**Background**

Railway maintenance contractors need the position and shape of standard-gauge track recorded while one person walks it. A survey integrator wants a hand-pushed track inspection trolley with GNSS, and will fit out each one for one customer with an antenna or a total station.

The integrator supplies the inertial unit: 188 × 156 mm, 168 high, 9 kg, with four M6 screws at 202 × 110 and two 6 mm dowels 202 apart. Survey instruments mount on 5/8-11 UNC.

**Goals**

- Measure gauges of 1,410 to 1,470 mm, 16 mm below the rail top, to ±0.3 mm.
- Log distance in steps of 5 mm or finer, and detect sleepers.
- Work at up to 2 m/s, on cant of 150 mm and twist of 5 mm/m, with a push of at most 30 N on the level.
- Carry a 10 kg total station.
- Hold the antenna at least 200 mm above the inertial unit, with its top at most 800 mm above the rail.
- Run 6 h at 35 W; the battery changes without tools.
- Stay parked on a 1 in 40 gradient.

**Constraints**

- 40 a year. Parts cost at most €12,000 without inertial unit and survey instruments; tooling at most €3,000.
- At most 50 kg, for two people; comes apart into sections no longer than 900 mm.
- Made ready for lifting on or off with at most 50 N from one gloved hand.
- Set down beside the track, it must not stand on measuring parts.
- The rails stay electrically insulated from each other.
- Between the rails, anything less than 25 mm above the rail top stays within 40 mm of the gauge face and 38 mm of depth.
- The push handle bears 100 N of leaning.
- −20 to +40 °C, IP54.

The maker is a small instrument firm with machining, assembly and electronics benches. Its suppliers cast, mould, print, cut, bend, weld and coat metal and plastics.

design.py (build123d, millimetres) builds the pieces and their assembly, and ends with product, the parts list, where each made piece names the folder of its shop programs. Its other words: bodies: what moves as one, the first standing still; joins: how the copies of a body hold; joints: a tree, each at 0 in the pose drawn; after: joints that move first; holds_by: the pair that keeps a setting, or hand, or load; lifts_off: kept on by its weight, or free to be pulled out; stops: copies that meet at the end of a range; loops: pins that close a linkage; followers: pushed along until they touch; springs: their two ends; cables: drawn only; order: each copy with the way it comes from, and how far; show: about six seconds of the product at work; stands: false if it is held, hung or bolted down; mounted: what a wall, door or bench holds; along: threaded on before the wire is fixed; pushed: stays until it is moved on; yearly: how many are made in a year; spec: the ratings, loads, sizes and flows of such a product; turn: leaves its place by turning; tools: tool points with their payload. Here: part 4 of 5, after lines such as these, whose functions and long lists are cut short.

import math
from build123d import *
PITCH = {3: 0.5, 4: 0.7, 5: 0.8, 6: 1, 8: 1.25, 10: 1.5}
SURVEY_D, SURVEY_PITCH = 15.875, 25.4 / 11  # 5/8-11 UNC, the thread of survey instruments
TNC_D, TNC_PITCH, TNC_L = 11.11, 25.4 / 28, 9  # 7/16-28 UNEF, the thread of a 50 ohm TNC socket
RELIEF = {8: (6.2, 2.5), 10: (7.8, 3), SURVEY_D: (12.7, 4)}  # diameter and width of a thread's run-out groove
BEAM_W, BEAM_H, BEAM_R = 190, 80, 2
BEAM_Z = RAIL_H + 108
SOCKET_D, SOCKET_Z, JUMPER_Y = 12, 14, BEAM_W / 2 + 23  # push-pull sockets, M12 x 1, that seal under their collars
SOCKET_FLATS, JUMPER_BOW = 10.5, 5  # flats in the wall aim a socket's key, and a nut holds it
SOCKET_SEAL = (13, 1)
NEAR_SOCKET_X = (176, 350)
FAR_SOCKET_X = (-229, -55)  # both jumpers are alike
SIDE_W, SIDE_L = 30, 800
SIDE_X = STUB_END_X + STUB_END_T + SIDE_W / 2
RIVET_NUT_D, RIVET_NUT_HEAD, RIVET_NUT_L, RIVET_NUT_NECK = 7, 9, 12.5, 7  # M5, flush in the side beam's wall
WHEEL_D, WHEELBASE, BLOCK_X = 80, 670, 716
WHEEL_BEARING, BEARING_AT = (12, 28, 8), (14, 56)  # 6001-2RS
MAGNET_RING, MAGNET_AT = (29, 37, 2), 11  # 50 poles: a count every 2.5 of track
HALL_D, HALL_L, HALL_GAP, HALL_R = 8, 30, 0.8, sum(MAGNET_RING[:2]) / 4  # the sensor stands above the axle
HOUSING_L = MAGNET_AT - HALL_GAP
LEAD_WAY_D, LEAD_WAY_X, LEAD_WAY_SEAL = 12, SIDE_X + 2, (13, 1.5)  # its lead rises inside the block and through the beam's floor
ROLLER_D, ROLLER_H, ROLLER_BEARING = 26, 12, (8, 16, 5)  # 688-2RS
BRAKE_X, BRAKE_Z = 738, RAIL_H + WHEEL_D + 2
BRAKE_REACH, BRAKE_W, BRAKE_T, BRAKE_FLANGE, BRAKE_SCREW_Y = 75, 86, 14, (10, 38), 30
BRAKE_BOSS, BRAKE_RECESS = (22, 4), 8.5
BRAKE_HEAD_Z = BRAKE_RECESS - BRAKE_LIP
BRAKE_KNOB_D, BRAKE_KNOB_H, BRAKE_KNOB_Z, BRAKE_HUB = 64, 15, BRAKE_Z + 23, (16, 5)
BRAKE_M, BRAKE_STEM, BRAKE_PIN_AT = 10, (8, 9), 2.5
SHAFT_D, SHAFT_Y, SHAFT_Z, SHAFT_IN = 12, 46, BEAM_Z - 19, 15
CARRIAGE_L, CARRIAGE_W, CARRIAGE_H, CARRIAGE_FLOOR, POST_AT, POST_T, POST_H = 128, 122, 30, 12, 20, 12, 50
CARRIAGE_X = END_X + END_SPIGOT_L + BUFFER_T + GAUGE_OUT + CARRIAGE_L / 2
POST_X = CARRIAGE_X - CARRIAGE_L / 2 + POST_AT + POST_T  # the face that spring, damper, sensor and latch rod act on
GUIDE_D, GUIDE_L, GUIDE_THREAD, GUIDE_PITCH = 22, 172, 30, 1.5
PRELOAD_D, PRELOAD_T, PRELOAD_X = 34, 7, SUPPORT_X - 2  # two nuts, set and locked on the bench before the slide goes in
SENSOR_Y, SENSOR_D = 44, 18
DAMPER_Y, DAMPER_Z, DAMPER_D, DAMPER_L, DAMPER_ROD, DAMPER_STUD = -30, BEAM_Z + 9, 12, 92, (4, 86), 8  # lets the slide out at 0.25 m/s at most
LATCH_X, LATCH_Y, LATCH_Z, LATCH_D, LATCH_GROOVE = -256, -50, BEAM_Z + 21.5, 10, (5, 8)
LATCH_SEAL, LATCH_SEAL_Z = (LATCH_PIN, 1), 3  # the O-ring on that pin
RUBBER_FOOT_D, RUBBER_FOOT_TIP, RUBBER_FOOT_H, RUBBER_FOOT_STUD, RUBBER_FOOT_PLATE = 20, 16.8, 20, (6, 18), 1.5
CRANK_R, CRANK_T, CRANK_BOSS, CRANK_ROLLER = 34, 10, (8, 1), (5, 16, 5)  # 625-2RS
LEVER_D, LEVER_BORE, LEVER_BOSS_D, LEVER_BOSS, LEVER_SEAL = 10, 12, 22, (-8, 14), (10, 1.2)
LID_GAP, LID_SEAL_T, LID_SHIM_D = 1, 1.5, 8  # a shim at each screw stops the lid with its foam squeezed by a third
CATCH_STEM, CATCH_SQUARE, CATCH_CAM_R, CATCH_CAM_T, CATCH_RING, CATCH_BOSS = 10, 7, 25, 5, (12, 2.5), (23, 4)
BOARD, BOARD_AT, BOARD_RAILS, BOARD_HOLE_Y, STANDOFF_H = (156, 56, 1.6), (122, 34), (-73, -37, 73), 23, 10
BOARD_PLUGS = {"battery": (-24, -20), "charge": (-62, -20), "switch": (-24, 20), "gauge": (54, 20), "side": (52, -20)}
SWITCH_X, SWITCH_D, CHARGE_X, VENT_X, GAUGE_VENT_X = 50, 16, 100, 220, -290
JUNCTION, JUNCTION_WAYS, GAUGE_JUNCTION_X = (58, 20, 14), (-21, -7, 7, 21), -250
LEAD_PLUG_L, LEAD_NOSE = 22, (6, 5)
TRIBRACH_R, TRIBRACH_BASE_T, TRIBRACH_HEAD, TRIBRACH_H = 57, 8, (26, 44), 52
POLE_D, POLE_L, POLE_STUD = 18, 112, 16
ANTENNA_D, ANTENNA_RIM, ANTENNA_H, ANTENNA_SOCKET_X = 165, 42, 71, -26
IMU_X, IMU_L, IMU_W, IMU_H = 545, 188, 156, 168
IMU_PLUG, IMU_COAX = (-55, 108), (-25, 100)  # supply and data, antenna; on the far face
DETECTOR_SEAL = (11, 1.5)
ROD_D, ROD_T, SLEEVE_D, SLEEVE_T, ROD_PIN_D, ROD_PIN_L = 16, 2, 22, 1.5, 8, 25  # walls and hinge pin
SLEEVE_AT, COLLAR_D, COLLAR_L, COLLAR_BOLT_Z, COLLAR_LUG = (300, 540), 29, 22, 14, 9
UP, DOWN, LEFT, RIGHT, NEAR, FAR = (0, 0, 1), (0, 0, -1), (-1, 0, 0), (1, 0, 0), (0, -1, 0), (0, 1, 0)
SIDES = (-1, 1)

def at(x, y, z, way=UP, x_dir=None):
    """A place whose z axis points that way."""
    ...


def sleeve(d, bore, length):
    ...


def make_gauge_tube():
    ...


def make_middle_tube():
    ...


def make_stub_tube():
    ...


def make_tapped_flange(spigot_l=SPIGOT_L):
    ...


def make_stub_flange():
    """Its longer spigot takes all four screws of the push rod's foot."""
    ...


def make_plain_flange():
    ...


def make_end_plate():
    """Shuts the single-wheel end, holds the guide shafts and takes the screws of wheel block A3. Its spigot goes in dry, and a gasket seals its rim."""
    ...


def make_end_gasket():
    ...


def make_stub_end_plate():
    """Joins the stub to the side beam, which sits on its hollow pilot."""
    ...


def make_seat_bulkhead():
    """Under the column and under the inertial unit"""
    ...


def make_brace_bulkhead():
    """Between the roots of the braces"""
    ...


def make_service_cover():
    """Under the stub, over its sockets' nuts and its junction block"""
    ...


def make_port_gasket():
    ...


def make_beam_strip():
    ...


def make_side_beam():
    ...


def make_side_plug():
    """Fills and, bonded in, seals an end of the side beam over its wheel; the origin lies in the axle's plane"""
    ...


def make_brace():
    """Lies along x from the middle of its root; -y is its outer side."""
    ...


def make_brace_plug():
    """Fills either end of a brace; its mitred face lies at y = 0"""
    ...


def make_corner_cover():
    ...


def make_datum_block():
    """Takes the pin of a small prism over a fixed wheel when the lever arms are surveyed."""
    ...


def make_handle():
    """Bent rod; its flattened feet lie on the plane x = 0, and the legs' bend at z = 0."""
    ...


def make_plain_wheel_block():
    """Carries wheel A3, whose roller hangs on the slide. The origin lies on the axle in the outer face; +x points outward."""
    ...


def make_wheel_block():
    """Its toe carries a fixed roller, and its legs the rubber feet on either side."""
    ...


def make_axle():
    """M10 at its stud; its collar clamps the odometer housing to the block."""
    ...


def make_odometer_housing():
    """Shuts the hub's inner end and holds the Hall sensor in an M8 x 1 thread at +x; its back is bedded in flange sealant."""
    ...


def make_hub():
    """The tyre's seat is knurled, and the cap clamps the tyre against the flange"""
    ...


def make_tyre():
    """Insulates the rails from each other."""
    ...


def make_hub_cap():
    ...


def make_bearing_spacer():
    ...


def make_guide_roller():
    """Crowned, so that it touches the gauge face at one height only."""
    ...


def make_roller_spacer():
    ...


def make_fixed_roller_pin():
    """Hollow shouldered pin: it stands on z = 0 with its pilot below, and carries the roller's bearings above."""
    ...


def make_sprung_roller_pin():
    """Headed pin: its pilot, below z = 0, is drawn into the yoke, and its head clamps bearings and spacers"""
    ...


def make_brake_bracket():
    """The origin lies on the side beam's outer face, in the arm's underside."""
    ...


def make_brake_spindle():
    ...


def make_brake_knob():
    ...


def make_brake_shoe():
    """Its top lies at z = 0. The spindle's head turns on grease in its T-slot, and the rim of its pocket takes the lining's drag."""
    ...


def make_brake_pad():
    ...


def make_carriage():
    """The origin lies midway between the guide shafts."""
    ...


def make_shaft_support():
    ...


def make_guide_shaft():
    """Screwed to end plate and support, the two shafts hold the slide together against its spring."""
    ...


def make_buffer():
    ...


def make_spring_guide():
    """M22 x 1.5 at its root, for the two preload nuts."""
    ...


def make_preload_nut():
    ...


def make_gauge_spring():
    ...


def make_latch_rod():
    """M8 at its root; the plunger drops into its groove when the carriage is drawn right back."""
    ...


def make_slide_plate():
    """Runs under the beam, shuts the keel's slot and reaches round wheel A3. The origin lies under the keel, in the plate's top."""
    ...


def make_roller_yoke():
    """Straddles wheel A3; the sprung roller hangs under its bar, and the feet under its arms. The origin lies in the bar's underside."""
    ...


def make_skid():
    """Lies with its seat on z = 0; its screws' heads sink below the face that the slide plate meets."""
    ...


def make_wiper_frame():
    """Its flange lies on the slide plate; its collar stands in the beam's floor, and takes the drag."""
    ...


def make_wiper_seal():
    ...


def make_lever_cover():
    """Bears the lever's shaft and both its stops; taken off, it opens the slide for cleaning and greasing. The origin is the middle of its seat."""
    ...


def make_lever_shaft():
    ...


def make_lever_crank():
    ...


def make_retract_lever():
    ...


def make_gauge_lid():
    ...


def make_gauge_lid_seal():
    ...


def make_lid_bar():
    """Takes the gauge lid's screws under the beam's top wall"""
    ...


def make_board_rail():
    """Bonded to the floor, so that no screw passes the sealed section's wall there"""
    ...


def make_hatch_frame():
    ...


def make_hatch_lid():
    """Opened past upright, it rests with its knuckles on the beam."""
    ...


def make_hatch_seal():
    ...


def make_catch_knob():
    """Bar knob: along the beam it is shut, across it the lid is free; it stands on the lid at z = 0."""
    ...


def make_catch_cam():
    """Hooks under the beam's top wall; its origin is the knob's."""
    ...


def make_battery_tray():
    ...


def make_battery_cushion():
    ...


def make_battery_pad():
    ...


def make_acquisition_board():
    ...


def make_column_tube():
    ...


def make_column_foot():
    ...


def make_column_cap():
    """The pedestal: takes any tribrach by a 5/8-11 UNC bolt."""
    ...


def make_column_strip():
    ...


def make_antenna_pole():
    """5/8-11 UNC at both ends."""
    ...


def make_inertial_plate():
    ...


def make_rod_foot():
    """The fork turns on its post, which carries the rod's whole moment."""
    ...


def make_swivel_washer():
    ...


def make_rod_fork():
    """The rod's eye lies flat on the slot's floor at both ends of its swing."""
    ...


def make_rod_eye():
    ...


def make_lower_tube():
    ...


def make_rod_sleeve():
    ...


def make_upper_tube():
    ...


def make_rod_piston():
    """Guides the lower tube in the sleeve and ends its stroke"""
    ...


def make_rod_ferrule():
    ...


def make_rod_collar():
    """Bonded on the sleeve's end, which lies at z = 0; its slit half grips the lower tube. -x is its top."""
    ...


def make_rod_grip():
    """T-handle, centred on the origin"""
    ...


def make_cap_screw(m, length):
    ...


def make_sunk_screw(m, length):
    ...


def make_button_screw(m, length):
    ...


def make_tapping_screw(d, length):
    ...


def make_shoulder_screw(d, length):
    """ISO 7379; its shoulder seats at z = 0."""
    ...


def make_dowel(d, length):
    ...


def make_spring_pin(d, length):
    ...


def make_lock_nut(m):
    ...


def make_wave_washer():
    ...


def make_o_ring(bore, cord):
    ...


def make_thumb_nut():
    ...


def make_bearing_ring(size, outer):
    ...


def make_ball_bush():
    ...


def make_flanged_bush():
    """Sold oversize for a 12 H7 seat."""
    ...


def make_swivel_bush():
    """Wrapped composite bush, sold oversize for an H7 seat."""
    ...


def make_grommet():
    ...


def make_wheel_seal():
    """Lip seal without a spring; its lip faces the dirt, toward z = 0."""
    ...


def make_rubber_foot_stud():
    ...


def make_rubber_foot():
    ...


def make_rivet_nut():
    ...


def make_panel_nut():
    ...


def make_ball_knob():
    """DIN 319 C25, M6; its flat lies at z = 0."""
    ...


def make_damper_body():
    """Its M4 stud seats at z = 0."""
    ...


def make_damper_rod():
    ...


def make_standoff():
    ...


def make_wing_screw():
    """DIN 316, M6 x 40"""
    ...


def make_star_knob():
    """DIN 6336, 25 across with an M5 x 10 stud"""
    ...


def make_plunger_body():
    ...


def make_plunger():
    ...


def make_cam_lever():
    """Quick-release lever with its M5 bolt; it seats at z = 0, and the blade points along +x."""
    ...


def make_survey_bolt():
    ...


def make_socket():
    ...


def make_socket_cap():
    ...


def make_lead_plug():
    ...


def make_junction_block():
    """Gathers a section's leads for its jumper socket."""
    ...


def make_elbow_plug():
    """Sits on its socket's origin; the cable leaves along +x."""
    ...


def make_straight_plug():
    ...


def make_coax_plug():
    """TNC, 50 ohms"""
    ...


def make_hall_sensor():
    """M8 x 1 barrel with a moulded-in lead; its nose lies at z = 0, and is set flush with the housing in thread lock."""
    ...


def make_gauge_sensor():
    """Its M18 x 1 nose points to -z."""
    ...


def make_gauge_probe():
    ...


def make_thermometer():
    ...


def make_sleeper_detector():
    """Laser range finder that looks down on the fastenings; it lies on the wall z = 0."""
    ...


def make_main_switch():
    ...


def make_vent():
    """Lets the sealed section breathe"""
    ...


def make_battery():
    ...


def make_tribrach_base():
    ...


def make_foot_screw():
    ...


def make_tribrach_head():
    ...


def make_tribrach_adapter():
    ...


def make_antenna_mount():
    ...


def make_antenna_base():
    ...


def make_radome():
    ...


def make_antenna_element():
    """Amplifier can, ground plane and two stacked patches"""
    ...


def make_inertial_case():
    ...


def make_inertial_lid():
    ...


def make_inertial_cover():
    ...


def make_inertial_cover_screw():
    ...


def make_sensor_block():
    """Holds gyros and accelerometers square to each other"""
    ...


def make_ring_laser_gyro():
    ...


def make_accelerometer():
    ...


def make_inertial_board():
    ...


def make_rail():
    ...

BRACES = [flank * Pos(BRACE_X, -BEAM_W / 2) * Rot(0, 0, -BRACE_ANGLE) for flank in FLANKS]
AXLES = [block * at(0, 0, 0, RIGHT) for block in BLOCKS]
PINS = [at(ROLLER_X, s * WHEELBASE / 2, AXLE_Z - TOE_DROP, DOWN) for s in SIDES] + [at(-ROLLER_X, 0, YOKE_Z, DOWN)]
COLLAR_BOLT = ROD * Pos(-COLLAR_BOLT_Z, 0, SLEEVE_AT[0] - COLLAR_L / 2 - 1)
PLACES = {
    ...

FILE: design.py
    "Clamp lever": [COLLAR_BOLT * at(0, COLLAR_LUG, 0, FAR, RIGHT)],
    "Clamp nut": [COLLAR_BOLT * at(0, -COLLAR_LUG, 0, NEAR)],
}
for part, unit in {
    "Wheel bearing inner ring": "Wheel bearing", "Wheel bearing outer ring": "Wheel bearing", "Roller bearing inner ring": "Roller bearing", "Roller bearing outer ring": "Roller bearing",
    "Crank roller inner ring": "Crank roller", "Crank roller outer ring": "Crank roller",
    "Latch plunger body": "Latch plunger", "Rubber foot stud": "Rubber foot", "Tribrach base": "Tribrach", "Tribrach head": "Tribrach", "Tribrach adapter": "Tribrach",
    "Antenna mount": "Antenna", "Antenna base": "Antenna", "Antenna element": "Antenna", "Radome": "Antenna",
}.items():
    PLACES[part] = PLACES[unit]


def copies(piece, name):
    return [place * piece for place in PLACES[name]]


if __name__ == "__main__":
    assembly = Compound(children=[
        *copies(make_rail(), "Rail"),  # Rail
        *copies(make_gauge_tube(), "Gauge tube"),  # Gauge tube
        *copies(make_middle_tube(), "Middle tube"),  # Middle tube
        *copies(make_stub_tube(), "Stub tube"),  # Stub tube
        *copies(make_tapped_flange(), "Tapped flange"),  # Tapped flange
        *copies(make_stub_flange(), "Stub flange"),  # Stub flange
        *copies(make_plain_flange(), "Plain flange"),  # Plain flange
        *copies(make_dowel(8, 24), "Joint dowel"),  # Joint dowel
        *copies(make_cap_screw(6, 30), "Joint screw"),  # Joint screw
        *copies(make_end_plate(), "End plate"),  # End plate
        *copies(make_end_gasket(), "End gasket"),  # End gasket
        *copies(make_stub_end_plate(), "Stub end plate"),  # Stub end plate
        *copies(make_seat_bulkhead(), "Seat bulkhead"),  # Seat bulkhead
        *copies(make_brace_bulkhead(), "Brace bulkhead"),  # Brace bulkhead
        *copies(make_sunk_screw(4, 10), "Gauge tube screw"),  # Gauge tube screw
        *copies(make_sunk_screw(4, 10), "Middle tube screw"),  # Middle tube screw
        *copies(make_sunk_screw(4, 10), "Stub tube screw"),  # Stub tube screw
        *copies(make_port_gasket(), "Port gasket"),  # Port gasket
        *copies(make_service_cover(), "Service cover"),  # Service cover
        *copies(make_button_screw(3, 8), "Port cover screw"),  # Port cover screw
        *copies(make_button_screw(3, 6), "Test port screw"),  # Test port screw
        *copies(make_beam_strip(), "Beam strip"),  # Beam strip
        *copies(make_side_beam(), "Side beam"),  # Side beam
        *copies(make_side_plug(), "Side plug"),  # Side plug
        *copies(make_cap_screw(6, 16), "Side beam screw with thread lock"),  # Side beam screw with thread lock
        *copies(make_grommet(), "Blind grommet"),  # Blind grommet
        *copies(make_brace(), "Brace"),  # Brace
        *copies(make_brace_plug(), "Brace plug"),  # Brace plug
        *copies(make_cap_screw(5, 20), "Brace root screw"),  # Brace root screw
        *copies(make_sunk_screw(4, 10), "Brace screw"),  # Brace screw
        *copies(make_corner_cover(), "Corner cover"),  # Corner cover
        *copies(make_sunk_screw(5, 12), "Cover screw"),  # Cover screw
        *copies(make_datum_block(), "Datum block"),  # Datum block
        *copies(make_cap_screw(4, 20), "Datum screw"),  # Datum screw
        *copies(make_handle(), "Carrying handle"),  # Carrying handle
        *copies(make_button_screw(5, 10), "End handle screw with thread lock"),  # End handle screw with thread lock
        *copies(make_rivet_nut(), "Rivet nut"),  # Rivet nut
        *copies(make_button_screw(5, 16), "Side handle screw with thread lock"),  # Side handle screw with thread lock
        *copies(make_wheel_block(), "Wheel block"),  # Wheel block
        *copies(make_plain_wheel_block(), "Plain wheel block"),  # Plain wheel block
        *copies(make_dowel(6, 20), "Block dowel"),  # Block dowel
        *copies(make_cap_screw(6, 30), "Block screw"),  # Block screw
        *copies(make_o_ring(*LEAD_WAY_SEAL), "Block O-ring"),  # Block O-ring
        *copies(make_odometer_housing(), "Odometer housing"),  # Odometer housing
        *copies(make_axle(), "Axle"),  # Axle
        *copies(sleeve(20, 10.5, 2), "Axle nut washer"),  # Axle nut washer
        *copies(make_lock_nut(10), "Axle nut"),  # Axle nut
        *copies(make_bearing_ring(WHEEL_BEARING, False), "Wheel bearing inner ring"),  # Wheel bearing inner ring
        *copies(make_bearing_ring(WHEEL_BEARING, True), "Wheel bearing outer ring"),  # Wheel bearing outer ring
        *copies(make_bearing_spacer(), "Bearing spacer"),  # Bearing spacer
        *copies(sleeve(16, 8.4, 1.6), "Axle end washer"),  # Axle end washer
        *copies(make_button_screw(8, 16), "Axle end screw"),  # Axle end screw
        *copies(make_hub(), "Wheel hub"),  # Wheel hub
        *copies(make_tyre(), "Tyre"),  # Tyre
        *copies(make_hub_cap(), "Hub cap"),  # Hub cap
        *copies(make_sunk_screw(3, 12), "Hub cap screw"),  # Hub cap screw
        *copies(make_wheel_seal(), "Wheel seal"),  # Wheel seal
        *copies(sleeve(MAGNET_RING[1], MAGNET_RING[0], MAGNET_RING[2]), "Magnet ring"),  # Magnet ring
        *copies(make_hall_sensor(), "Hall sensor"),  # Hall sensor
        *copies(make_fixed_roller_pin(), "Fixed roller pin"),  # Fixed roller pin
        *copies(make_sprung_roller_pin(), "Sprung roller pin"),  # Sprung roller pin
        *copies(make_guide_roller(), "Guide roller"),  # Guide roller
        *copies(make_bearing_ring(ROLLER_BEARING, False), "Roller bearing inner ring"),  # Roller bearing inner ring
        *copies(make_bearing_ring(ROLLER_BEARING, True), "Roller bearing outer ring"),  # Roller bearing outer ring
        *copies(make_roller_spacer(), "Roller spacer"),  # Roller spacer
        *copies(sleeve(10, 5.3, 1), "Roller washer"),  # Roller washer
        *copies(make_button_screw(5, 45), "Fixed roller screw"),  # Fixed roller screw
        *copies(make_sunk_screw(4, 12), "Sprung roller screw"),  # Sprung roller screw
        *copies(make_brake_bracket(), "Brake bracket"),  # Brake bracket
        *copies(make_cap_screw(6, 30), "Brake bracket screw"),  # Brake bracket screw
        *copies(make_brake_spindle(), "Brake spindle"),  # Brake spindle
        *copies(make_brake_shoe(), "Brake shoe"),  # Brake shoe
        *copies(make_brake_pad(), "Brake pad"),  # Brake pad
        *copies(make_brake_knob(), "Brake knob"),  # Brake knob
        *copies(make_spring_pin(2, 16), "Brake knob pin"),  # Brake knob pin
        *copies(make_guide_shaft(), "Guide shaft"),  # Guide shaft
        *copies(make_cap_screw(6, 16), "Shaft screw"),  # Shaft screw
        *copies(make_shaft_support(), "Shaft support"),  # Shaft support
        *copies(make_buffer(), "Buffer"),  # Buffer
        *copies(make_carriage(), "Gauge carriage"),  # Gauge carriage
        *copies(make_ball_bush(), "Ball bush"),  # Ball bush
        *copies(make_spring_guide(), "Spring guide"),  # Spring guide
        *copies(make_cap_screw(8, 35), "Spring guide screw"),  # Spring guide screw
        *copies(make_preload_nut(), "Preload nut"),  # Preload nut
        *copies(make_gauge_spring(), "Gauge spring"),  # Gauge spring
        *copies(make_gauge_sensor(), "Gauge sensor"),  # Gauge sensor
        *copies(make_gauge_probe(), "Gauge probe"),  # Gauge probe
        *copies(make_damper_body(), "Damper body"),  # Damper body
        *copies(make_damper_rod(), "Damper rod"),  # Damper rod
        *copies(make_latch_rod(), "Latch rod"),  # Latch rod
        *copies(make_flanged_bush(), "Latch bush"),  # Latch bush
        *copies(make_plunger_body(), "Latch plunger body"),  # Latch plunger body
        *copies(make_plunger(), "Latch plunger"),  # Latch plunger
        *copies(make_o_ring(*LATCH_SEAL), "Latch plunger O-ring"),  # Latch plunger O-ring
        *copies(make_slide_plate(), "Slide plate"),  # Slide plate
        *copies(make_cap_screw(5, 35), "Keel screw"),  # Keel screw
        *copies(make_roller_yoke(), "Roller yoke"),  # Roller yoke
        *copies(make_sunk_screw(6, 25), "Yoke screw"),  # Yoke screw
        *copies(make_rubber_foot_stud(), "Rubber foot stud"),  # Rubber foot stud
        *copies(make_rubber_foot(), "Rubber foot"),  # Rubber foot
        *copies(make_skid(), "Skid"),  # Skid
        *copies(make_sunk_screw(4, 16), "Skid screw"),  # Skid screw
        *copies(make_wiper_frame(), "Wiper frame"),  # Wiper frame
        *copies(make_wiper_seal(), "Wiper seal"),  # Wiper seal
        *copies(make_thermometer(), "Thermometer"),  # Thermometer
        *copies(make_lever_cover(), "Lever cover"),  # Lever cover
        *copies(make_flanged_bush(), "Lever bush"),  # Lever bush
        *copies(make_o_ring(*LEVER_SEAL), "Lever O-ring"),  # Lever O-ring
        *copies(make_lever_shaft(), "Lever shaft"),  # Lever shaft
        *copies(make_lever_crank(), "Lever crank"),  # Lever crank
        *copies(make_bearing_ring(CRANK_ROLLER, False), "Crank roller inner ring"),  # Crank roller inner ring
        *copies(make_bearing_ring(CRANK_ROLLER, True), "Crank roller outer ring"),  # Crank roller outer ring
        *copies(make_cap_screw(5, 16), "Crank roller screw"),  # Crank roller screw
        *copies(make_retract_lever(), "Retract lever"),  # Retract lever
        *copies(make_spring_pin(3, 20), "Lever pin"),  # Lever pin
        *copies(make_ball_knob(), "Lever knob"),  # Lever knob
        *copies(make_sunk_screw(6, 16), "Lever knob screw"),  # Lever knob screw
        *copies(make_gauge_lid(), "Gauge lid"),  # Gauge lid
        *copies(make_gauge_lid_seal(), "Gauge lid seal"),  # Gauge lid seal
        *copies(make_lid_bar(), "Lid bar"),  # Lid bar
        *copies(make_sunk_screw(4, 16), "Gauge lid screw"),  # Gauge lid screw
        *copies(sleeve(LID_SHIM_D, 4.1, LID_GAP), "Lid shim"),  # Lid shim
        *copies(make_star_knob(), "Lid knob"),  # Lid knob
        *copies(make_hatch_frame(), "Hatch frame"),  # Hatch frame
        *copies(make_sunk_screw(3, 12), "Hatch frame screw"),  # Hatch frame screw
        *copies(make_hatch_seal(), "Hatch seal"),  # Hatch seal
        *copies(make_hatch_lid(), "Hatch lid"),  # Hatch lid
        *copies(make_dowel(3, 36), "Hinge pin"),  # Hinge pin
        *copies(make_catch_knob(), "Catch knob"),  # Catch knob
        *copies(make_catch_cam(), "Catch cam"),  # Catch cam
        *copies(make_o_ring(*CATCH_RING), "Catch O-ring"),  # Catch O-ring
        *copies(make_wave_washer(), "Catch wave washer"),  # Catch wave washer
        *copies(make_tapping_screw(2.9, 13), "Catch screw"),  # Catch screw
        *copies(make_battery_pad(), "Battery pad"),  # Battery pad
        *copies(make_battery_tray(), "Battery tray"),  # Battery tray
        *copies(make_battery_cushion(), "Battery cushion"),  # Battery cushion
        *copies(make_battery(), "Battery"),  # Battery
        *copies(make_board_rail(), "Board rail"),  # Board rail
        *copies(make_standoff(), "Board standoff"),  # Board standoff
        *copies(make_acquisition_board(), "Acquisition board"),  # Acquisition board
        *copies(make_button_screw(3, 6), "Board screw"),  # Board screw
        *copies(make_main_switch(), "Main switch"),  # Main switch
        *copies(make_vent(), "Pressure vent"),  # Pressure vent
        *copies(make_socket(), "Socket"),  # Socket
        *copies(make_o_ring(*SOCKET_SEAL), "Socket O-ring"),  # Socket O-ring
        *copies(make_socket(), "Charge socket"),  # Charge socket
        *copies(make_socket_cap(), "Charge cap"),  # Charge cap
        *copies(make_panel_nut(), "Socket nut"),  # Socket nut
        *copies(make_elbow_plug(), "Elbow plug"),  # Elbow plug
        *copies(make_straight_plug(), "Straight plug"),  # Straight plug
        *copies(make_junction_block(), "Junction block"),  # Junction block
        *copies(make_lead_plug(), "Lead plug"),  # Lead plug
        *copies(make_coax_plug(), "Coax plug"),  # Coax plug
        *copies(make_sleeper_detector(), "Sleeper detector"),  # Sleeper detector
        *copies(make_o_ring(*DETECTOR_SEAL), "Detector O-ring"),  # Detector O-ring
        *copies(make_cap_screw(3, 20), "Detector screw"),  # Detector screw
        *copies(make_column_foot(), "Column foot"),  # Column foot
        *copies(make_dowel(6, 20), "Column dowel"),  # Column dowel
        *copies(make_wing_screw(), "Wing screw"),  # Wing screw
        *copies(make_column_tube(), "Column tube"),  # Column tube
        *copies(make_column_cap(), "Column cap"),  # Column cap
        *copies(make_button_screw(5, 10), "Column screw with thread lock"),  # Column screw with thread lock
        *copies(make_column_strip(), "Column strip"),  # Column strip
        *copies(make_survey_bolt(), "Tribrach bolt"),  # Tribrach bolt
        *copies(make_tribrach_base(), "Tribrach base"),  # Tribrach base
        *copies(make_foot_screw(), "Tribrach foot screw"),  # Tribrach foot screw
        *copies(make_tribrach_head(), "Tribrach head"),  # Tribrach head
        *copies(make_tribrach_adapter(), "Tribrach adapter"),  # Tribrach adapter
        *copies(make_antenna_pole(), "Antenna pole"),  # Antenna pole
        *copies(make_antenna_mount(), "Antenna mount"),  # Antenna mount
        *copies(make_antenna_base(), "Antenna base"),  # Antenna base
        *copies(make_antenna_element(), "Antenna element"),  # Antenna element
        *copies(make_radome(), "Radome"),  # Radome
        *copies(make_inertial_plate(), "Inertial base plate"),  # Inertial base plate
        *copies(make_dowel(6, 20), "Base plate dowel"),  # Base plate dowel
        *copies(make_sunk_screw(6, 25), "Base plate screw"),  # Base plate screw
        *copies(make_cap_screw(6, 8), "Centre mark screw"),  # Centre mark screw
        *copies(make_dowel(6, 16), "Inertial unit dowel"),  # Inertial unit dowel
        *copies(make_cap_screw(6, 16), "Inertial unit screw"),  # Inertial unit screw
        *copies(make_inertial_case(), "Inertial case"),  # Inertial case
        *copies(make_inertial_lid(), "Inertial lid"),  # Inertial lid
        *copies(make_inertial_cover(), "Inertial cover"),  # Inertial cover
        *copies(make_inertial_cover_screw(), "Inertial cover screw"),  # Inertial cover screw
        *copies(make_sensor_block(), "Sensor block"),  # Sensor block
        *copies(make_ring_laser_gyro(), "Ring laser gyro"),  # Ring laser gyro
        *copies(make_accelerometer(), "Accelerometer"),  # Accelerometer
        *copies(make_inertial_board(), "Inertial board"),  # Inertial board
        *copies(make_rod_foot(), "Rod foot"),  # Rod foot
        *copies(make_sunk_screw(4, 20), "Rod foot screw"),  # Rod foot screw
        *copies(make_sunk_screw(5, 25), "Rod foot heel screw"),  # Rod foot heel screw
        *copies(make_swivel_washer(), "Swivel washer"),  # Swivel washer
        *copies(make_swivel_bush(), "Swivel bush"),  # Swivel bush
        *copies(sleeve(12, 4.3, 1), "Swivel end washer"),  # Swivel end washer
        *copies(make_button_screw(4, 10), "Swivel screw"),  # Swivel screw
        *copies(make_rod_fork(), "Rod fork"),  # Rod fork
        *copies(make_rod_eye(), "Rod eye"),  # Rod eye
        *copies(make_shoulder_screw(ROD_PIN_D, ROD_PIN_L), "Rod pin"),  # Rod pin
        *copies(sleeve(12, 6.4, 1.6), "Rod pin washer"),  # Rod pin washer
        *copies(make_lock_nut(6), "Rod pin nut"),  # Rod pin nut
        *copies(make_lower_tube(), "Lower rod tube"),  # Lower rod tube
        *copies(make_rod_piston(), "Rod piston"),  # Rod piston
        *copies(make_rod_sleeve(), "Rod sleeve"),  # Rod sleeve
        *copies(make_rod_collar(), "Rod collar"),  # Rod collar
        *copies(make_rod_ferrule(), "Rod ferrule"),  # Rod ferrule
        *copies(make_upper_tube(), "Upper rod tube"),  # Upper rod tube
        *copies(make_rod_grip(), "Rod grip"),  # Rod grip
        *copies(make_spring_pin(3, 20), "Eye pin"),  # Eye pin
        *copies(make_spring_pin(3, 18), "Piston pin"),  # Piston pin
        *copies(make_spring_pin(3, 22), "Ferrule pin"),  # Ferrule pin
        *copies(make_spring_pin(3, 24), "Grip pin"),  # Grip pin
        *copies(make_cam_lever(), "Clamp lever"),  # Clamp lever
        *copies(make_thumb_nut(), "Clamp nut"),  # Clamp nut
    ])


def each(*names):
    """All copies of these pieces."""
    return [f"{name}-{k + 1}" for name in names for k in range(len(PLACES[name]))]


def some(name, *numbers):
    return [f"{name}-{k}" for k in numbers]


def share(k, parts, *names):
    """The k-th of so many equal shares of these pieces' copies: those of one wheel, or of one flank."""
    return [copy for name in names for n in [len(PLACES[name]) // parts] for copy in each(name)[(k - 1) * n:k * n]]


def way_of(place, way=UP):
    """A direction of a placed piece, in the product's frame."""
    return [round(c, 4) + 0.0 for c in (place * Pos(way)).position - place.position]


def put(what, way=None, travel=50):
    what = [what] if isinstance(what, str) else what
    return {"put": what, "from": list(way), "travel": travel} if way else {"put": what}


def fit(what, travel=50, back=False):
    """Steps that bring copies in along their own axes, one step for each direction."""
    ways = {}
    for copy in what:
        name, k = copy.rsplit("-", 1)
        ways.setdefault(tuple(way_of(PLACES[name][int(k) - 1], DOWN if back else UP)), []).append(copy)
    return [put(lot, way, travel) for way, lot in ways.items()]


def nut_from_inside(k, along, way):
    """A socket's nut comes through the nearest opening, along the beam and onto its thread."""
    legs = [Vector(way_of(PLACES["Socket nut"][k - 1])) * 50, Vector(RIGHT) * along, Vector(way) * 100]
    return {"put": [f"Socket nut-{k}"], "path": [list(leg) for leg in legs if leg.length]}


def group(name, *steps):
    return {"group": name, "steps": [one for step in steps for one in (step if isinstance(step, list) else [step])]}


def bearing(kind, k):
    return [f"{kind} bearing inner ring-{k}", f"{kind} bearing outer ring-{k}"]


def roller_group(k):
    out, back = way_of(PINS[k - 1]), way_of(PINS[k - 1], DOWN)
    return group(f"roller A{k}", put(f"Guide roller-{k}"), put(bearing("Roller", 2 * k - 1), back, 20), put(f"Roller spacer-{k}", out, 20), put(bearing("Roller", 2 * k), out, 20))


def fixed_roller_steps(k):
    return [put(f"Fixed roller pin-{k}", DOWN), roller_group(k), put(f"@roller A{k}", DOWN, 16), put(f"Roller washer-{k}", DOWN, 10), put(f"Fixed roller screw-{k}", DOWN), put(share(k, 3, "Rubber foot stud", "Rubber foot"), DOWN, 25)]


def wheel_set(k):
    """A wheel block with its axle and wheel; A1 and A3 count turns, A1 and A2 carry the fixed rollers."""
    out, back, odometer = way_of(AXLES[k - 1]), way_of(AXLES[k - 1], DOWN), {1: 1, 3: 2}.get(k)
    housing = [group(f"odometer A{k}", put(f"Odometer housing-{k}"), put(f"Hall sensor-{odometer}", back, 15)), put(f"@odometer A{k}", out)] if odometer else put(f"Odometer housing-{k}", out)
    return group(
        f"wheel set A{k}", put(each("Wheel block", "Plain wheel block")[k - 1]), fit(share(k, 3, "Block dowel")), housing, put(f"Axle-{k}", out, 90), put(f"Axle nut washer-{k}", back), put(f"Axle nut-{k}", back),
        group(f"wheel A{k}", put(f"Wheel hub-{k}"), put(f"Tyre-{k}", out, 80), put(bearing("Wheel", 2 * k - 1), back), put(f"Bearing spacer-{k}", out, 70), put(bearing("Wheel", 2 * k), out),
              [put(f"Magnet ring-{odometer}", back)] if odometer else [], put(f"Wheel seal-{k}", back)),
        put(f"@wheel A{k}", out, 80), put(f"Axle end washer-{k}", out), put(f"Axle end screw-{k}", out), put(f"Hub cap-{k}", out), fit(share(k, 3, "Hub cap screw")),
        put(f"Block O-ring-{k}", UP, 15), fixed_roller_steps(k) if k < 3 else [])


def flank_steps(k):
    side = (0, SIDES[k - 1], 0)
    return [
        put(f"Brace plug-{2 * k - 1}", side), *fit(share(k, 2, "Brace root screw")), put(f"Brace-{k}", way_of(BRACES[k - 1], RIGHT), 60),
        put(f"Brace plug-{2 * k}", way_of(BRACES[k - 1], RIGHT), 60), *fit(share(k, 2, "Brace screw"), 20)]


def lead(d, *points):
    """A cable on the frame that runs smoothly through its points."""
    points = [Vector(point) for point in points]
    ways = [((b - p).normalized() if b != p else Vector()) + ((p - a).normalized() if a != p else Vector()) for a, p, b in zip(points[:1] + points[:-1], points, points[1:] + points[-1:])]
    return {"d": d, "finish": "black rubber", "through": [["frame", [round(c, 1) for c in p], [round(c, 3) for c in way.normalized()]] for p, way in zip(points, ways)]}


def spot(name, k, x=0, y=0, z=0):
    """A point of a copy, in the product's frame."""
    return tuple((PLACES[name][k - 1] * Pos(x, y, z)).position)


def lead_end(k):
    """Where a lead leaves this copy of the lead plug."""
    return [spot("Lead plug", k, z=LEAD_PLUG_L + z) for z in (0, 6)]


def odometer_lead(k):
    """From this Hall sensor's tail through its block, and up through the beam's floor."""
    way = HOUSING_L + BLOCK_X - LEAD_WAY_X
    return [spot("Hall sensor", k, x, 0, z) for x, z in ((0, HALL_L), (-2, way - 12), (-2, way - 7), (1, way), (8, way + 3), (13, way + 3), (22, way + 3))]


def socket_back(k):
    return [spot("Socket", k, z=z) for z in (-22, -14)]


def elbow_end(k):
    return [spot("Elbow plug", k, x, 0, JUMPER_Y - BEAM_W / 2) for x in (28, 36)]


def jumper(k):
    """Across a beam joint, bowed outward for slack."""
    xs, side = (NEAR_SOCKET_X, FAR_SOCKET_X)[k - 1], SIDES[k - 1]
    return lead(6, *elbow_end(2 * k - 1), (sum(xs) / 2, side * (JUMPER_Y + 2 * JUMPER_BOW), BEAM_Z + SOCKET_Z + JUMPER_BOW), *elbow_end(2 * k)[::-1])


def board_plug(name):
    return [spot("Acquisition board", 1, *BOARD_PLUGS[name], z) for z in (22, 8)]


def made(name, material, finish, **more):
    return {name: {"folder": name.lower().replace(" ", "_"), "material": material, "finish": finish, **more}}


def bought(name, what, material=None, finish=None, grams=None, **more):
    return {name: {key: value for key, value in {"bought": what, "material": material, "finish": finish, "grams": grams, **more}.items() if value is not None}}


def thread(male, d, pitch, z0, z1, x=0, y=0):
    return {"male": male, "d": d, "pitch": round(pitch, 3), "from": [x, y, z0], "to": [x, y, z1]}


def thread_at(male, d, pitch, start, end):
    return {"male": male, "d": d, "pitch": round(pitch, 3), "from": list(start), "to": list(end)}


PLATE, SECTION, STRONG, STAINLESS = "aluminium 6061-T6", "aluminium 6063-T6", "aluminium 7075-T6", "stainless steel 303"
YELLOW, BLACK, BRIGHT, STEEL, BLACKENED = "#f2c511 paint", "black anodised", "aluminium", "stainless steel", "blackened steel"
INERTIAL_UNIT = "strapdown inertial unit with three ring laser gyros, GNSS receiver and recorder, 24 V 28 W"
GNSS_ANTENNA = "GNSS survey antenna with low-noise amplifier, 5 V 45 mA, 5/8-11 mount, TNC socket"
SURVEY_TRIBRACH = "survey tribrach with optical plummet and 5/8-11 adapter"
GAUGE_SENSOR = "linear potentiometer, 75 mm stroke, 5 k, M18 x 1 nose"
DAMPER = "oil damper 12 mm, 70 mm stroke, 170 extended, damped outward, 500 N s/m, M4 studs"
INDEX_PLUNGER = "spring index bolt M10 x 1 with a 5 mm pin that locks drawn back, O-ring sealed, IP65"
RUBBER_FOOT = "rubber foot with stud 20 x 20, M6 x 18, 16 kg"
INERTIAL_PARTS = each("Inertial case", "Inertial lid", "Inertial cover", "Inertial cover screw", "Sensor block", "Ring laser gyro", "Accelerometer", "Inertial board")
UNDER_HATCH = [[0, 0, 6], [0, -4, 0], [0, 0, 100]]  # the board's far edge lies under the rim of the opening
PUSH, TIP = 300, 3


def rolled(travel):
    """The joints' values once the trolley has gone so far along the track."""
    wheel, roller = [round(math.degrees(2 * travel / d)) for d in (WHEEL_D, ROLLER_D)]
    return {"travel.slide": travel, "wheel A1": wheel, "wheel A2": wheel, "wheel A3": wheel, "roller A1": -roller, "roller A2": -roller, "roller A3": roller}


product = {
    "name": "Hand-pushed GNSS/INS railway track geometry trolley",
    "yearly": 40,
    "pieces": {
        **bought("Rail", "railway rail, 60 kg/m", "steel C45", "#6b4a36 paint", prop=True),
        **made("Gauge tube", SECTION, YELLOW),
        **made("Middle tube", SECTION, YELLOW),
        **made("Stub tube", SECTION, YELLOW),
        **made("Tapped flange", PLATE, BLACK),
        **made("Stub flange", PLATE, BLACK),
        **made("Plain flange", PLATE, BLACK),
        **bought("Joint dowel", "ISO2338 8x24", finish=STEEL),
        **bought("Joint screw", "ISO4762 M6x30", finish=STEEL),
        **made("End plate", PLATE, BLACK),
        **made("End gasket", "foam", "black foam"),
        **made("Stub end plate", PLATE, BLACK),
        **made("Seat bulkhead", PLATE, BRIGHT),
        **made("Brace bulkhead", PLATE, BRIGHT),
        **bought("Gauge tube screw", "ISO10642 M4x10", finish=YELLOW, material="stainless steel"),
        **bought("Middle tube screw", "ISO10642 M4x10", finish=YELLOW, material="stainless steel"),
        **bought("Stub tube screw", "ISO10642 M4x10", finish=YELLOW, material="stainless steel"),
        **made("Port gasket", "rubber EPDM", "black rubber"),
        **made("Service cover", PLATE, BLACK),
        **bought("Port cover screw", "ISO7380 M3x8", finish=STEEL),
        **bought("Test port screw", "ISO7380 M3x6", finish=BLACKENED, material="stainless steel"),
        **made("Beam strip", "PET", "#1636f0 plastic"),
        **made("Side beam", SECTION, YELLOW),
        **made("Side plug", PLATE, BRIGHT),
        **bought("Side beam screw with thread lock", "ISO4762 M6x16", finish=STEEL),
        **bought("Blind grommet", "blind rubber grommet for a 12 mm hole, 3 mm panel", "rubber", "black rubber", 1.5),
        **made("Brace", SECTION, YELLOW),
        **made("Brace plug", PLATE, BRIGHT),
        **bought("Brace root screw", "ISO4762 M5x20", finish=STEEL),
        **bought("Brace screw", "ISO10642 M4x10", finish=YELLOW, material="stainless steel"),
        **made("Corner cover", PLATE, BLACK),
        **bought("Cover screw", "ISO10642 M5x12", finish=STEEL),
        **made("Datum block", PLATE, BLACK),
        **bought("Datum screw", "ISO4762 M4x20", finish=STEEL),
        **made("Carrying handle", "stainless steel 304", STEEL),
        **bought("End handle screw with thread lock", "ISO7380 M5x10", finish=STEEL),
        **bought("Rivet nut", "blind rivet nut M5, countersunk head, sheet 1.5-4, stainless", "stainless steel", STEEL, 1.8, threads=[thread(False, 5, PITCH[5], -RIVET_NUT_NECK, -RIVET_NUT_L)]),
        **bought("Side handle screw with thread lock", "ISO7380 M5x16", finish=STEEL),
        **made("Wheel block", PLATE, BLACK),
        **made("Plain wheel block", PLATE, BLACK),
        **bought("Block dowel", "ISO2338 6x20", finish=STEEL),
        **bought("Block screw", "ISO4762 M6x30", finish=STEEL),
        **bought("Block O-ring", "ORING 13x1.5"),
        **made("Odometer housing", PLATE, BLACK, threads=[thread(False, HALL_D, 1, 0, HOUSING_L, HALL_R)]),
        **made("Axle", STAINLESS, STEEL),
        **bought("Axle nut washer", "ISO7089 M10", finish=STEEL),
        **bought("Axle nut", "ISO7040 M10", finish=STEEL),
        **bought("Wheel bearing inner ring", "BEARING 6001"),
        **bought("Wheel bearing outer ring", "BEARING 6001"),
        **made("Bearing spacer", PLATE, BRIGHT),
        **bought("Axle end washer", "ISO7089 M8", finish=STEEL),
        **bought("Axle end screw", "ISO7380 M8x16", finish=STEEL),
        **made("Wheel hub", PLATE, BRIGHT),
        **made("Tyre", "acetal (POM)", "#c9cfc4 plastic"),
        **made("Hub cap", PLATE, BRIGHT),
        **bought("Hub cap screw", "ISO10642 M3x12", finish=STEEL),
        **bought("Wheel seal", "lip seal without spring G 45 x 52 x 4, NBR, greased", "rubber NBR", "black rubber", 3.2),
        **bought("Magnet ring", "multipole magnet ring 37 x 29 x 2, 50 poles", "bonded ferrite", "dark grey plastic", 3),
        **bought("Hall sensor", "two-channel Hall-effect sensor M8 x 1 x 30 with lead, quadrature outputs, 5 V 16 mA, open collector, IP67", "brass", "nickel", 9, threads=[thread(True, HALL_D, 1, 0, HALL_L - 6)]),
        **made("Fixed roller pin", STAINLESS, STEEL),
        **made("Sprung roller pin", STAINLESS, STEEL),
        **made("Guide roller", "acetal (POM)", "white plastic"),
        **bought("Roller bearing inner ring", "BEARING 688"),
        **bought("Roller bearing outer ring", "BEARING 688"),
        **made("Roller spacer", STAINLESS, STEEL),
        **bought("Roller washer", "ISO7089 M5", finish=STEEL),
        **bought("Fixed roller screw", "ISO7380 M5x45", finish=STEEL),
        **bought("Sprung roller screw", "ISO10642 M4x12", finish=STEEL),
        **made("Brake bracket", PLATE, BLACK, threads=[thread(False, BRAKE_M, PITCH[BRAKE_M], BRAKE_RECESS, BRAKE_T + BRAKE_BOSS[1], BRAKE_X - SIDE_X - SIDE_W / 2)]),
        **bought("Brake bracket screw", "ISO4762 M6x30", finish=STEEL),
        **made("Brake spindle", STAINLESS, STEEL, threads=[thread(True, BRAKE_M, PITCH[BRAKE_M], RELIEF[BRAKE_M][1], BRAKE_KNOB_Z - BRAKE_Z - BRAKE_HEAD_Z)]),
        **made("Brake shoe", PLATE, BLACK),
        **made("Brake pad", "rubber", "black rubber"),
        **made("Brake knob", PLATE, BLACK),
        **bought("Brake knob pin", "slotted spring pin ISO 8752 2 x 16", "spring steel", BLACKENED, 0.2, flexible=True),
        **made("Guide shaft", "hardened shaft steel", "chrome"),
        **bought("Shaft screw", "ISO4762 M6x16", finish=STEEL),
        **made("Shaft support", PLATE, BRIGHT),
        **made("Buffer", "rubber", "black rubber"),
        **made("Gauge carriage", PLATE, BRIGHT, threads=[thread_at(False, 8, PITCH[8], *[(POST_X - CARRIAGE_X - x, LATCH_Y, LATCH_Z - SHAFT_Z) for x in (POST_T, 0)])]),
        **bought("Ball bush", "linear ball bush 12 x 21 x 30, stainless, sealed at both ends, 410 N", "stainless steel", STEEL, 42),
        **made("Spring guide", "acetal (POM)", "white plastic", threads=[thread(True, GUIDE_D, GUIDE_PITCH, 0, GUIDE_THREAD)]),
        **bought("Spring guide screw", "ISO4762 M8x35", finish=STEEL),
        **made("Preload nut", PLATE, BRIGHT, threads=[thread(False, GUIDE_D, GUIDE_PITCH, 0, PRELOAD_T)]),
        **made("Gauge spring", "stainless steel 304", STEEL),
        **bought("Gauge sensor", GAUGE_SENSOR, "aluminium", BLACK, 95, threads=[thread(True, SENSOR_D, 1, -28, 0)]),
        **bought("Gauge probe", GAUGE_SENSOR, "stainless steel", STEEL, 28, threads=[thread(True, 4, PITCH[4], -8, 0)]),
        **bought("Damper body", DAMPER, "stainless steel", STEEL, 38, threads=[thread(True, 4, PITCH[4], -DAMPER_STUD, 0)]),
        **bought("Damper rod", DAMPER, "stainless steel", STEEL, 10, threads=[thread(True, 4, PITCH[4], -DAMPER_STUD, 0)]),
        **made("Latch rod", STRONG, BRIGHT, threads=[thread(True, 8, PITCH[8], 1 - POST_T, -RELIEF[8][1])]),
        **bought("Latch bush", "flanged plain bush 10 x 12 x 9", "acetal", "black plastic", 1),
        **bought("Latch plunger body", INDEX_PLUNGER, "zinc steel", BLACKENED, 10, threads=[thread(True, 10, 1, -17, 0)]),
        **bought("Latch plunger", INDEX_PLUNGER, "steel", "black plastic", 10),
        **bought("Latch plunger O-ring", INDEX_PLUNGER, "rubber NBR", "black rubber", 0.02),
        **made("Slide plate", PLATE, BLACK),
        **bought("Keel screw", "ISO4762 M5x35", finish=STEEL),
        **made("Roller yoke", PLATE, BLACK),
        **bought("Yoke screw", "ISO10642 M6x25", finish=STEEL),
        **bought("Rubber foot stud", RUBBER_FOOT, "zinc steel", "zinc steel", 6.35, threads=[thread(True, RUBBER_FOOT_STUD[0], PITCH[6], 0, RUBBER_FOOT_STUD[1])]),
        **bought("Rubber foot", RUBBER_FOOT, "rubber", "black rubber", 5.92),
        **made("Skid", "acetal (POM)", "black plastic"),
        **bought("Skid screw", "ISO10642 M4x16", finish=STEEL),
        **made("Wiper frame", "acetal (POM)", "black plastic"),
        **made("Wiper seal", "foam", "black foam"),
        **bought("Thermometer", "Pt1000 surface temperature probe", "aluminium", BRIGHT, 4),
        **made("Lever cover", PLATE, BLACK),
        **bought("Lever bush", "flanged plain bush 10 x 12 x 9", "acetal", "black plastic", 1),
        **bought("Lever O-ring", "ORING 10x1.2"),
        **made("Lever shaft", STAINLESS, STEEL),
        **made("Lever crank", PLATE, BRIGHT),
        **bought("Crank roller inner ring", "BEARING 625"),
        **bought("Crank roller outer ring", "BEARING 625"),
        **bought("Crank roller screw", "ISO4762 M5x16", finish=STEEL),
        **made("Retract lever", PLATE, BLACK),
        **bought("Lever pin", "slotted spring pin ISO 8752 3 x 20", "spring steel", BLACKENED, 0.7, flexible=True),
        **bought("Lever knob", "ball knob DIN 319 C25, M6, black", "phenolic plastic", "black plastic", 10.8, threads=[thread(False, 6, PITCH[6], 0, 11)]),
        **bought("Lever knob screw", "ISO10642 M6x16", finish=STEEL),
        **made("Gauge lid", PLATE, "#85898e paint"),
        **made("Gauge lid seal", "foam", "black foam"),
        **made("Lid bar", PLATE, BRIGHT),
        **bought("Gauge lid screw", "ISO10642 M4x16", finish=STEEL),
        **bought("Lid shim", "shim ring 4 x 8 x 1, stainless, DIN 988", "stainless steel", STEEL, 0.3),
        **bought("Lid knob", "star knob 25, M5x10 stud, DIN 6336", "PA6-GF30", "black plastic", 8, threads=[thread(True, 5, PITCH[5], -10, 0)]),

        **made("Hatch frame", PLATE, BLACK),
        **bought("Hatch frame screw", "ISO10642 M3x12", finish=STEEL),
        **made("Hatch seal", "foam", "black foam"),
        **made("Hatch lid", PLATE, "#b4bbc1 paint"),
        **bought("Hinge pin", "ISO2338 3x36", finish=STEEL),
        **made("Catch knob", "PA12", "black plastic"),
        **made("Catch cam", "PA12", "black plastic"),
        **bought("Catch O-ring", "ORING 12x2.5"),
        **bought("Catch wave washer", "wave spring washer 10 x 16 x 0.2, for 10 mm shaft, 30 N", "spring steel", "bright steel", 0.187, flexible=True),
        **bought("Catch screw", "TAPPING 2.9x13"),
        **made("Battery pad", "foam", "black foam"),
        **made("Battery tray", "aluminium 5052-H32", BRIGHT),
        **made("Battery cushion", "rubber EPDM", "black rubber"),
        **bought("Battery", "lithium-ion battery pack 25.2 V 9.6 Ah with protection board and thermistor", "plastic", "#20458c plastic", 1350),
        **made("Board rail", PLATE, BRIGHT),
        **bought("Board standoff", "brass pillar M3 x 10, male and female", "brass", "brass", 2.2, threads=[thread(True, 3, PITCH[3], -6, 0), thread(False, 3, PITCH[3], STANDOFF_H - 6, STANDOFF_H)]),
        **made("Acquisition board", "FR4", "green"),
        **bought("Board screw", "ISO7380 M3x6", finish=STEEL),
        **bought("Main switch", "latching push switch 16 mm, 36 V 3 A, with a green ring lamp, IP65", "stainless steel", STEEL, 16, threads=[thread(True, SWITCH_D, 1, -20, 0)]),
        **bought("Pressure vent", "membrane pressure vent M12 x 1 with its O-ring, IP67", "PA6", "black plastic", 2, threads=[thread(True, SOCKET_D, 1, -7, 0)]),
        **bought("Socket", "keyed push-pull panel socket M12 x 1 with flats, 12 poles, 4 A, IP67", "brass", "chrome", 9, threads=[thread(True, SOCKET_D, 1, -14, 0)]),
        **bought("Socket O-ring", "ORING 13x1"),
        **bought("Charge socket", "keyed push-pull panel socket M12 x 1 with flats, 2 poles, 10 A, IP67", "brass", "chrome", 9, threads=[thread(True, SOCKET_D, 1, -14, 0)]),
        **bought("Charge cap", "blanking cap for a push-pull socket, IP67", "brass", "chrome", 8),
        **bought("Socket nut", "thin panel nut M12x1, hexagon 14, 2 thick, brass", "brass", "nickel", 1.1, threads=[thread(False, SOCKET_D, 1, 0, 2)]),
        **bought("Elbow plug", "keyed push-pull elbow plug, 12 poles, 4 A", "brass", "chrome", 24),
        **bought("Straight plug", "keyed push-pull plug, 12 poles, 4 A", "brass", "black plastic", 18),
        **bought("Junction block", "potted junction block with four keyed sockets, 36 V 3 A", "plastic", "black plastic", 28),
        **bought("Lead plug", "keyed snap-in lead plug, 9 mm across, 36 V 3 A, IP65", "plastic", "black plastic", 3),
        **bought("Coax plug", "TNC plug, 50 ohms", "brass", "nickel", 12, threads=[thread(False, TNC_D, TNC_PITCH, 1, TNC_L)]),
        **bought("Sleeper detector", "laser distance sensor 50 to 350 mm, 24 V 1.5 W, 0 to 10 V output", "aluminium", BLACK, 70),
        **bought("Detector O-ring", "ORING 11x1.5"),
        **bought("Detector screw", "ISO4762 M3x20", finish=STEEL),
        **made("Column foot", PLATE, BLACK),
        **bought("Column dowel", "ISO2338 6x20", finish=STEEL),
        **bought("Wing screw", "stainless wing screw M6 x 40", "stainless steel", STEEL, 18.7, threads=[thread(True, 6, PITCH[6], -40, 0)]),
        **made("Column tube", SECTION, "#b9741c paint"),
        **made("Column cap", PLATE, BLACK),
        **bought("Column screw with thread lock", "ISO7380 M5x10", finish=STEEL),
        **made("Column strip", "PET", "#1636f0 plastic"),
        **bought("Tribrach bolt", "hexagon bolt 5/8-11 UNC x 3/4", "stainless steel", STEEL, 66, threads=[thread(True, SURVEY_D, SURVEY_PITCH, -19, 0)]),
        **bought("Tribrach base", SURVEY_TRIBRACH, "aluminium", "black paint", 190, threads=[thread(False, SURVEY_D, SURVEY_PITCH, 0, TRIBRACH_BASE_T)]),
        **bought("Tribrach foot screw", SURVEY_TRIBRACH, "steel", "black plastic", 35),
        **bought("Tribrach head", SURVEY_TRIBRACH, "aluminium", "black paint", 420),
        **bought("Tribrach adapter", SURVEY_TRIBRACH, "aluminium", BLACK, 130, threads=[thread(False, SURVEY_D, SURVEY_PITCH, TRIBRACH_H - 18, TRIBRACH_H)]),
        **made("Antenna pole", STAINLESS, STEEL, threads=[thread(True, SURVEY_D, SURVEY_PITCH, *ends) for ends in ((-POLE_STUD, -RELIEF[SURVEY_D][1]), (POLE_L + RELIEF[SURVEY_D][1], POLE_L + POLE_STUD))]),
        **bought("Antenna mount", GNSS_ANTENNA, "stainless steel", STEEL, 70, threads=[thread(False, SURVEY_D, SURVEY_PITCH, 0, 19)]),
        **bought("Antenna base", GNSS_ANTENNA, "aluminium", "#141a33 paint", 190, threads=[thread(True, TNC_D, TNC_PITCH, 9 - TNC_L, 9, ANTENNA_SOCKET_X)]),
        **bought("Antenna element", GNSS_ANTENNA, "FR4", "green", 140),
        **bought("Radome", GNSS_ANTENNA, "ASA", "white plastic", 70),
        **made("Inertial base plate", PLATE, BLACK),
        **bought("Base plate dowel", "ISO2338 6x20", finish=STEEL),
        **bought("Base plate screw", "ISO10642 M6x25", finish=STEEL),
        **bought("Centre mark screw", "ISO4762 M6x8", finish=STEEL),
        **bought("Inertial unit dowel", "ISO2338 6x16", finish=STEEL),
        **bought("Inertial unit screw", "ISO4762 M6x16", finish=STEEL),
        **bought("Inertial case", INERTIAL_UNIT, "aluminium", "#151617 paint", 2500, threads=[thread_at(True, TNC_D, TNC_PITCH, *[(IMU_COAX[0], IMU_W / 2 + y, IMU_COAX[1]) for y in (0, TNC_L)])]),
        **bought("Inertial lid", INERTIAL_UNIT, "aluminium", "#151617 paint", 470),
        **bought("Inertial cover", INERTIAL_UNIT, "aluminium", "#151617 paint", 260),
        **bought("Inertial cover screw", INERTIAL_UNIT, "stainless steel", STEEL, 0.5),
        **bought("Sensor block", INERTIAL_UNIT, "steel", "steel", 2600),
        **bought("Ring laser gyro", INERTIAL_UNIT, "glass ceramic", "#c8a050 plastic", 800),
        **bought("Accelerometer", INERTIAL_UNIT, "stainless steel", STEEL, 70),
        **bought("Inertial board", INERTIAL_UNIT, "FR4", "green", 270),
        **made("Rod foot", PLATE, BLACK),
        **bought("Rod foot screw", "ISO10642 M4x20", finish=STEEL),
        **bought("Rod foot heel screw", "ISO10642 M5x25", finish=STEEL),
        **made("Swivel washer", "acetal (POM)", "black plastic"),
        **bought("Swivel bush", "wrapped composite bush 20 x 23 x 15", "mild steel strip with sintered bronze and PTFE lining", "tin-plated steel", 11.4),
        **bought("Swivel end washer", "large washer ISO7093 M4, 12 x 1, stainless", "stainless steel", STEEL, 0.8),
        **bought("Swivel screw", "ISO7380 M4x10", finish=STEEL),
        **made("Rod fork", STRONG, BLACK),
        **made("Rod eye", STRONG, BRIGHT),
        **bought("Rod pin", "shoulder screw 8 x 25, M6, ISO 7379, 12.9", "alloy steel 12.9", "zinc steel", 16, threads=[thread(True, 6, PITCH[6], -11, -2.5)]),
        **bought("Rod pin washer", "ISO7089 M6", finish=STEEL),
        **bought("Rod pin nut", "ISO7040 M6", finish=STEEL),
        **made("Lower rod tube", STRONG, BRIGHT),
        **made("Rod piston", "acetal (POM)", "white plastic"),
        **made("Rod sleeve", SECTION, YELLOW),
        **made("Rod collar", "PA12", "black plastic"),
        **made("Rod ferrule", PLATE, BLACK),
        **made("Upper rod tube", STRONG, BRIGHT),
        **made("Rod grip", "PA12", "black plastic"),
        **bought("Eye pin", "slotted spring pin ISO 8752 3 x 20", "spring steel", BLACKENED, 0.7, flexible=True),
        **bought("Piston pin", "slotted spring pin ISO 8752 3 x 18", "spring steel", BLACKENED, 0.6, flexible=True),
        **bought("Ferrule pin", "slotted spring pin ISO 8752 3 x 22", "spring steel", BLACKENED, 0.7, flexible=True),
        **bought("Grip pin", "slotted spring pin ISO 8752 3 x 24", "spring steel", BLACKENED, 0.8, flexible=True),
        **bought("Clamp lever", "quick-release cam lever with M5 bolt", "aluminium", BLACK, 14, threads=[thread(True, 5, PITCH[5], -27, -12)]),
        **bought("Clamp nut", "knurled thumb nut M5, 16 across", "aluminium", BLACK, 3, threads=[thread(False, 5, PITCH[5], 0, 8)]),
    },
    "bodies": {
        "track": each("Rail"),
        **{f"wheel A{k}": share(k, 3, "Wheel hub", "Tyre", "Hub cap", "Hub cap screw", "Wheel bearing outer ring", "Wheel seal") + ring for k, ring in ((1, ["Magnet ring-1"]), (2, []), (3, ["Magnet ring-2"]))},
        **{f"roller A{k}": share(k, 3, "Guide roller", "Roller bearing outer ring") for k in (1, 2, 3)},
        "carriage": each("Gauge carriage", "Ball bush", "Gauge probe", "Damper rod", "Latch rod", "Slide plate", "Keel screw", "Roller yoke", "Yoke screw", "Sprung roller pin", "Sprung roller screw")
        + share(3, 3, "Roller bearing inner ring", "Rubber foot stud", "Rubber foot") + some("Roller spacer", 3, 4),
        "lever": each("Lever shaft", "Lever crank", "Crank roller inner ring", "Crank roller screw", "Retract lever", "Lever pin", "Lever knob", "Lever knob screw"),
        "crank roller": each("Crank roller outer ring"),
        "plunger": each("Latch plunger"),
        **{f"brake A{k}": share(k, 2, "Brake spindle", "Brake knob", "Brake knob pin") for k in (1, 2)},
        **{f"brake shoe A{k}": share(k, 2, "Brake shoe", "Brake pad") for k in (1, 2)},
        "hatch": each("Hatch lid", "Battery pad"),
        "catch": each("Catch knob", "Catch O-ring", "Catch cam", "Catch wave washer", "Catch screw"),
        "fork": each("Rod fork", "Swivel bush", "Rod pin", "Rod pin washer", "Rod pin nut"),
        "lower rod": each("Rod eye", "Lower rod tube", "Rod piston", "Eye pin", "Piston pin"),
        "upper rod": each("Rod sleeve", "Rod collar", "Rod ferrule", "Upper rod tube", "Rod grip", "Ferrule pin", "Grip pin", "Clamp lever", "Clamp nut"),
    },
    "joins": [
        *[[pin, seat, "press"] for k, seat in ((1, "Tapped flange-1"), (2, "Stub flange-1")) for pin in share(k, 2, "Joint dowel")],
        *[[pin, block, "press"] for k, block in enumerate(each("Wheel block", "Plain wheel block"), 1) for pin in share(k, 3, "Block dowel")],
        *[[pin, "Column foot-1", "press"] for pin in each("Column dowel")],
        *[[pin, "Inertial base plate-1", "press"] for pin in each("Base plate dowel", "Inertial unit dowel")],
        *[[ring, f"Wheel hub-{k}", "press"] for k in (1, 2, 3) for ring in share(k, 3, "Tyre", "Wheel bearing outer ring", "Wheel seal")],
        *[[ring, f"Guide roller-{k}", "press"] for k in (1, 2, 3) for ring in share(k, 3, "Roller bearing outer ring")],
        ["Magnet ring-1", "Wheel hub-1", "glue"], ["Magnet ring-2", "Wheel hub-3", "glue"],
        *[[f"Brake pad-{k}", f"Brake shoe-{k}", "glue"] for k in (1, 2)], *[[f"Brake knob pin-{k}", f"Brake knob-{k}", "press"] for k in (1, 2)],
        *[[bush, "Gauge carriage-1", "glue"] for bush in each("Ball bush")],
        *[[buffer, seat, "glue"] for k, seat in ((1, "End plate-1"), (2, "Shaft support-1")) for buffer in share(k, 2, "Buffer")],
        ["Latch bush-1", "Shaft support-1", "press"], ["Swivel bush-1", "Rod fork-1", "press"],
        *[[bush, "Lever cover-1", "press"] for bush in each("Lever bush")], ["Lever pin-1", "Lever crank-1", "press"], ["Lever pin-2", "Retract lever-1", "press"],
        *[[copy, "Gauge tube-1", "glue"] for copy in each("Thermometer", "Gauge lid seal", "Lid bar") + ["Junction block-1"]],
        ["End gasket-1", "End plate-1", "glue"],
        *[[grommet, "Side beam-1", "snap"] for grommet in each("Blind grommet")],
        *[[nut, "Side beam-1", "crimp"] for nut in each("Rivet nut")],
        ["Beam strip-1", "Middle tube-1", "glue"], ["Column strip-1", "Column tube-1", "glue"],
        ["Hatch seal-1", "Hatch frame-1", "glue"], ["Battery pad-1", "Hatch lid-1", "glue"], ["Battery cushion-1", "Battery tray-1", "glue"], ["Battery-1", "Battery cushion-1", "rests"],
        *[[pin, "Hatch frame-1", "press"] for pin in each("Hinge pin")],
        *[[plug, socket, "press"] for plug, socket in zip(each("Elbow plug", "Straight plug", "Charge cap"), each("Socket", "Inertial case", "Charge socket"))],
        *[[plug, socket, "press"] for plug, socket in zip(each("Lead plug"), [block for block in each("Junction block") for _ in JUNCTION_WAYS])],
        ["Eye pin-1", "Rod eye-1", "press"], ["Piston pin-1", "Rod piston-1", "press"], ["Ferrule pin-1", "Rod ferrule-1", "press"], ["Grip pin-1", "Upper rod tube-1", "press"],
        ["Rod collar-1", "Rod sleeve-1", "glue"],
        # Flanges, bulkheads, the stub's end plate, side beam, side plugs and hatch frame are screwed as well as bonded; tray, board rails and junction blocks are only bonded
        *[[copy, "Middle tube-1", "glue"] for copy in each("Plain flange", "Hatch frame", "Battery tray", "Board rail") + ["Seat bulkhead-1"]],
        ["Tapped flange-1", "Gauge tube-1", "glue"],
        *[[copy, "Stub tube-1", "glue"] for copy in each("Stub flange", "Stub end plate", "Brace bulkhead") + ["Seat bulkhead-2", "Junction block-2"]],
        *[[copy, "Side beam-1", "glue"] for copy in each("Stub end plate", "Side plug")],
    ],
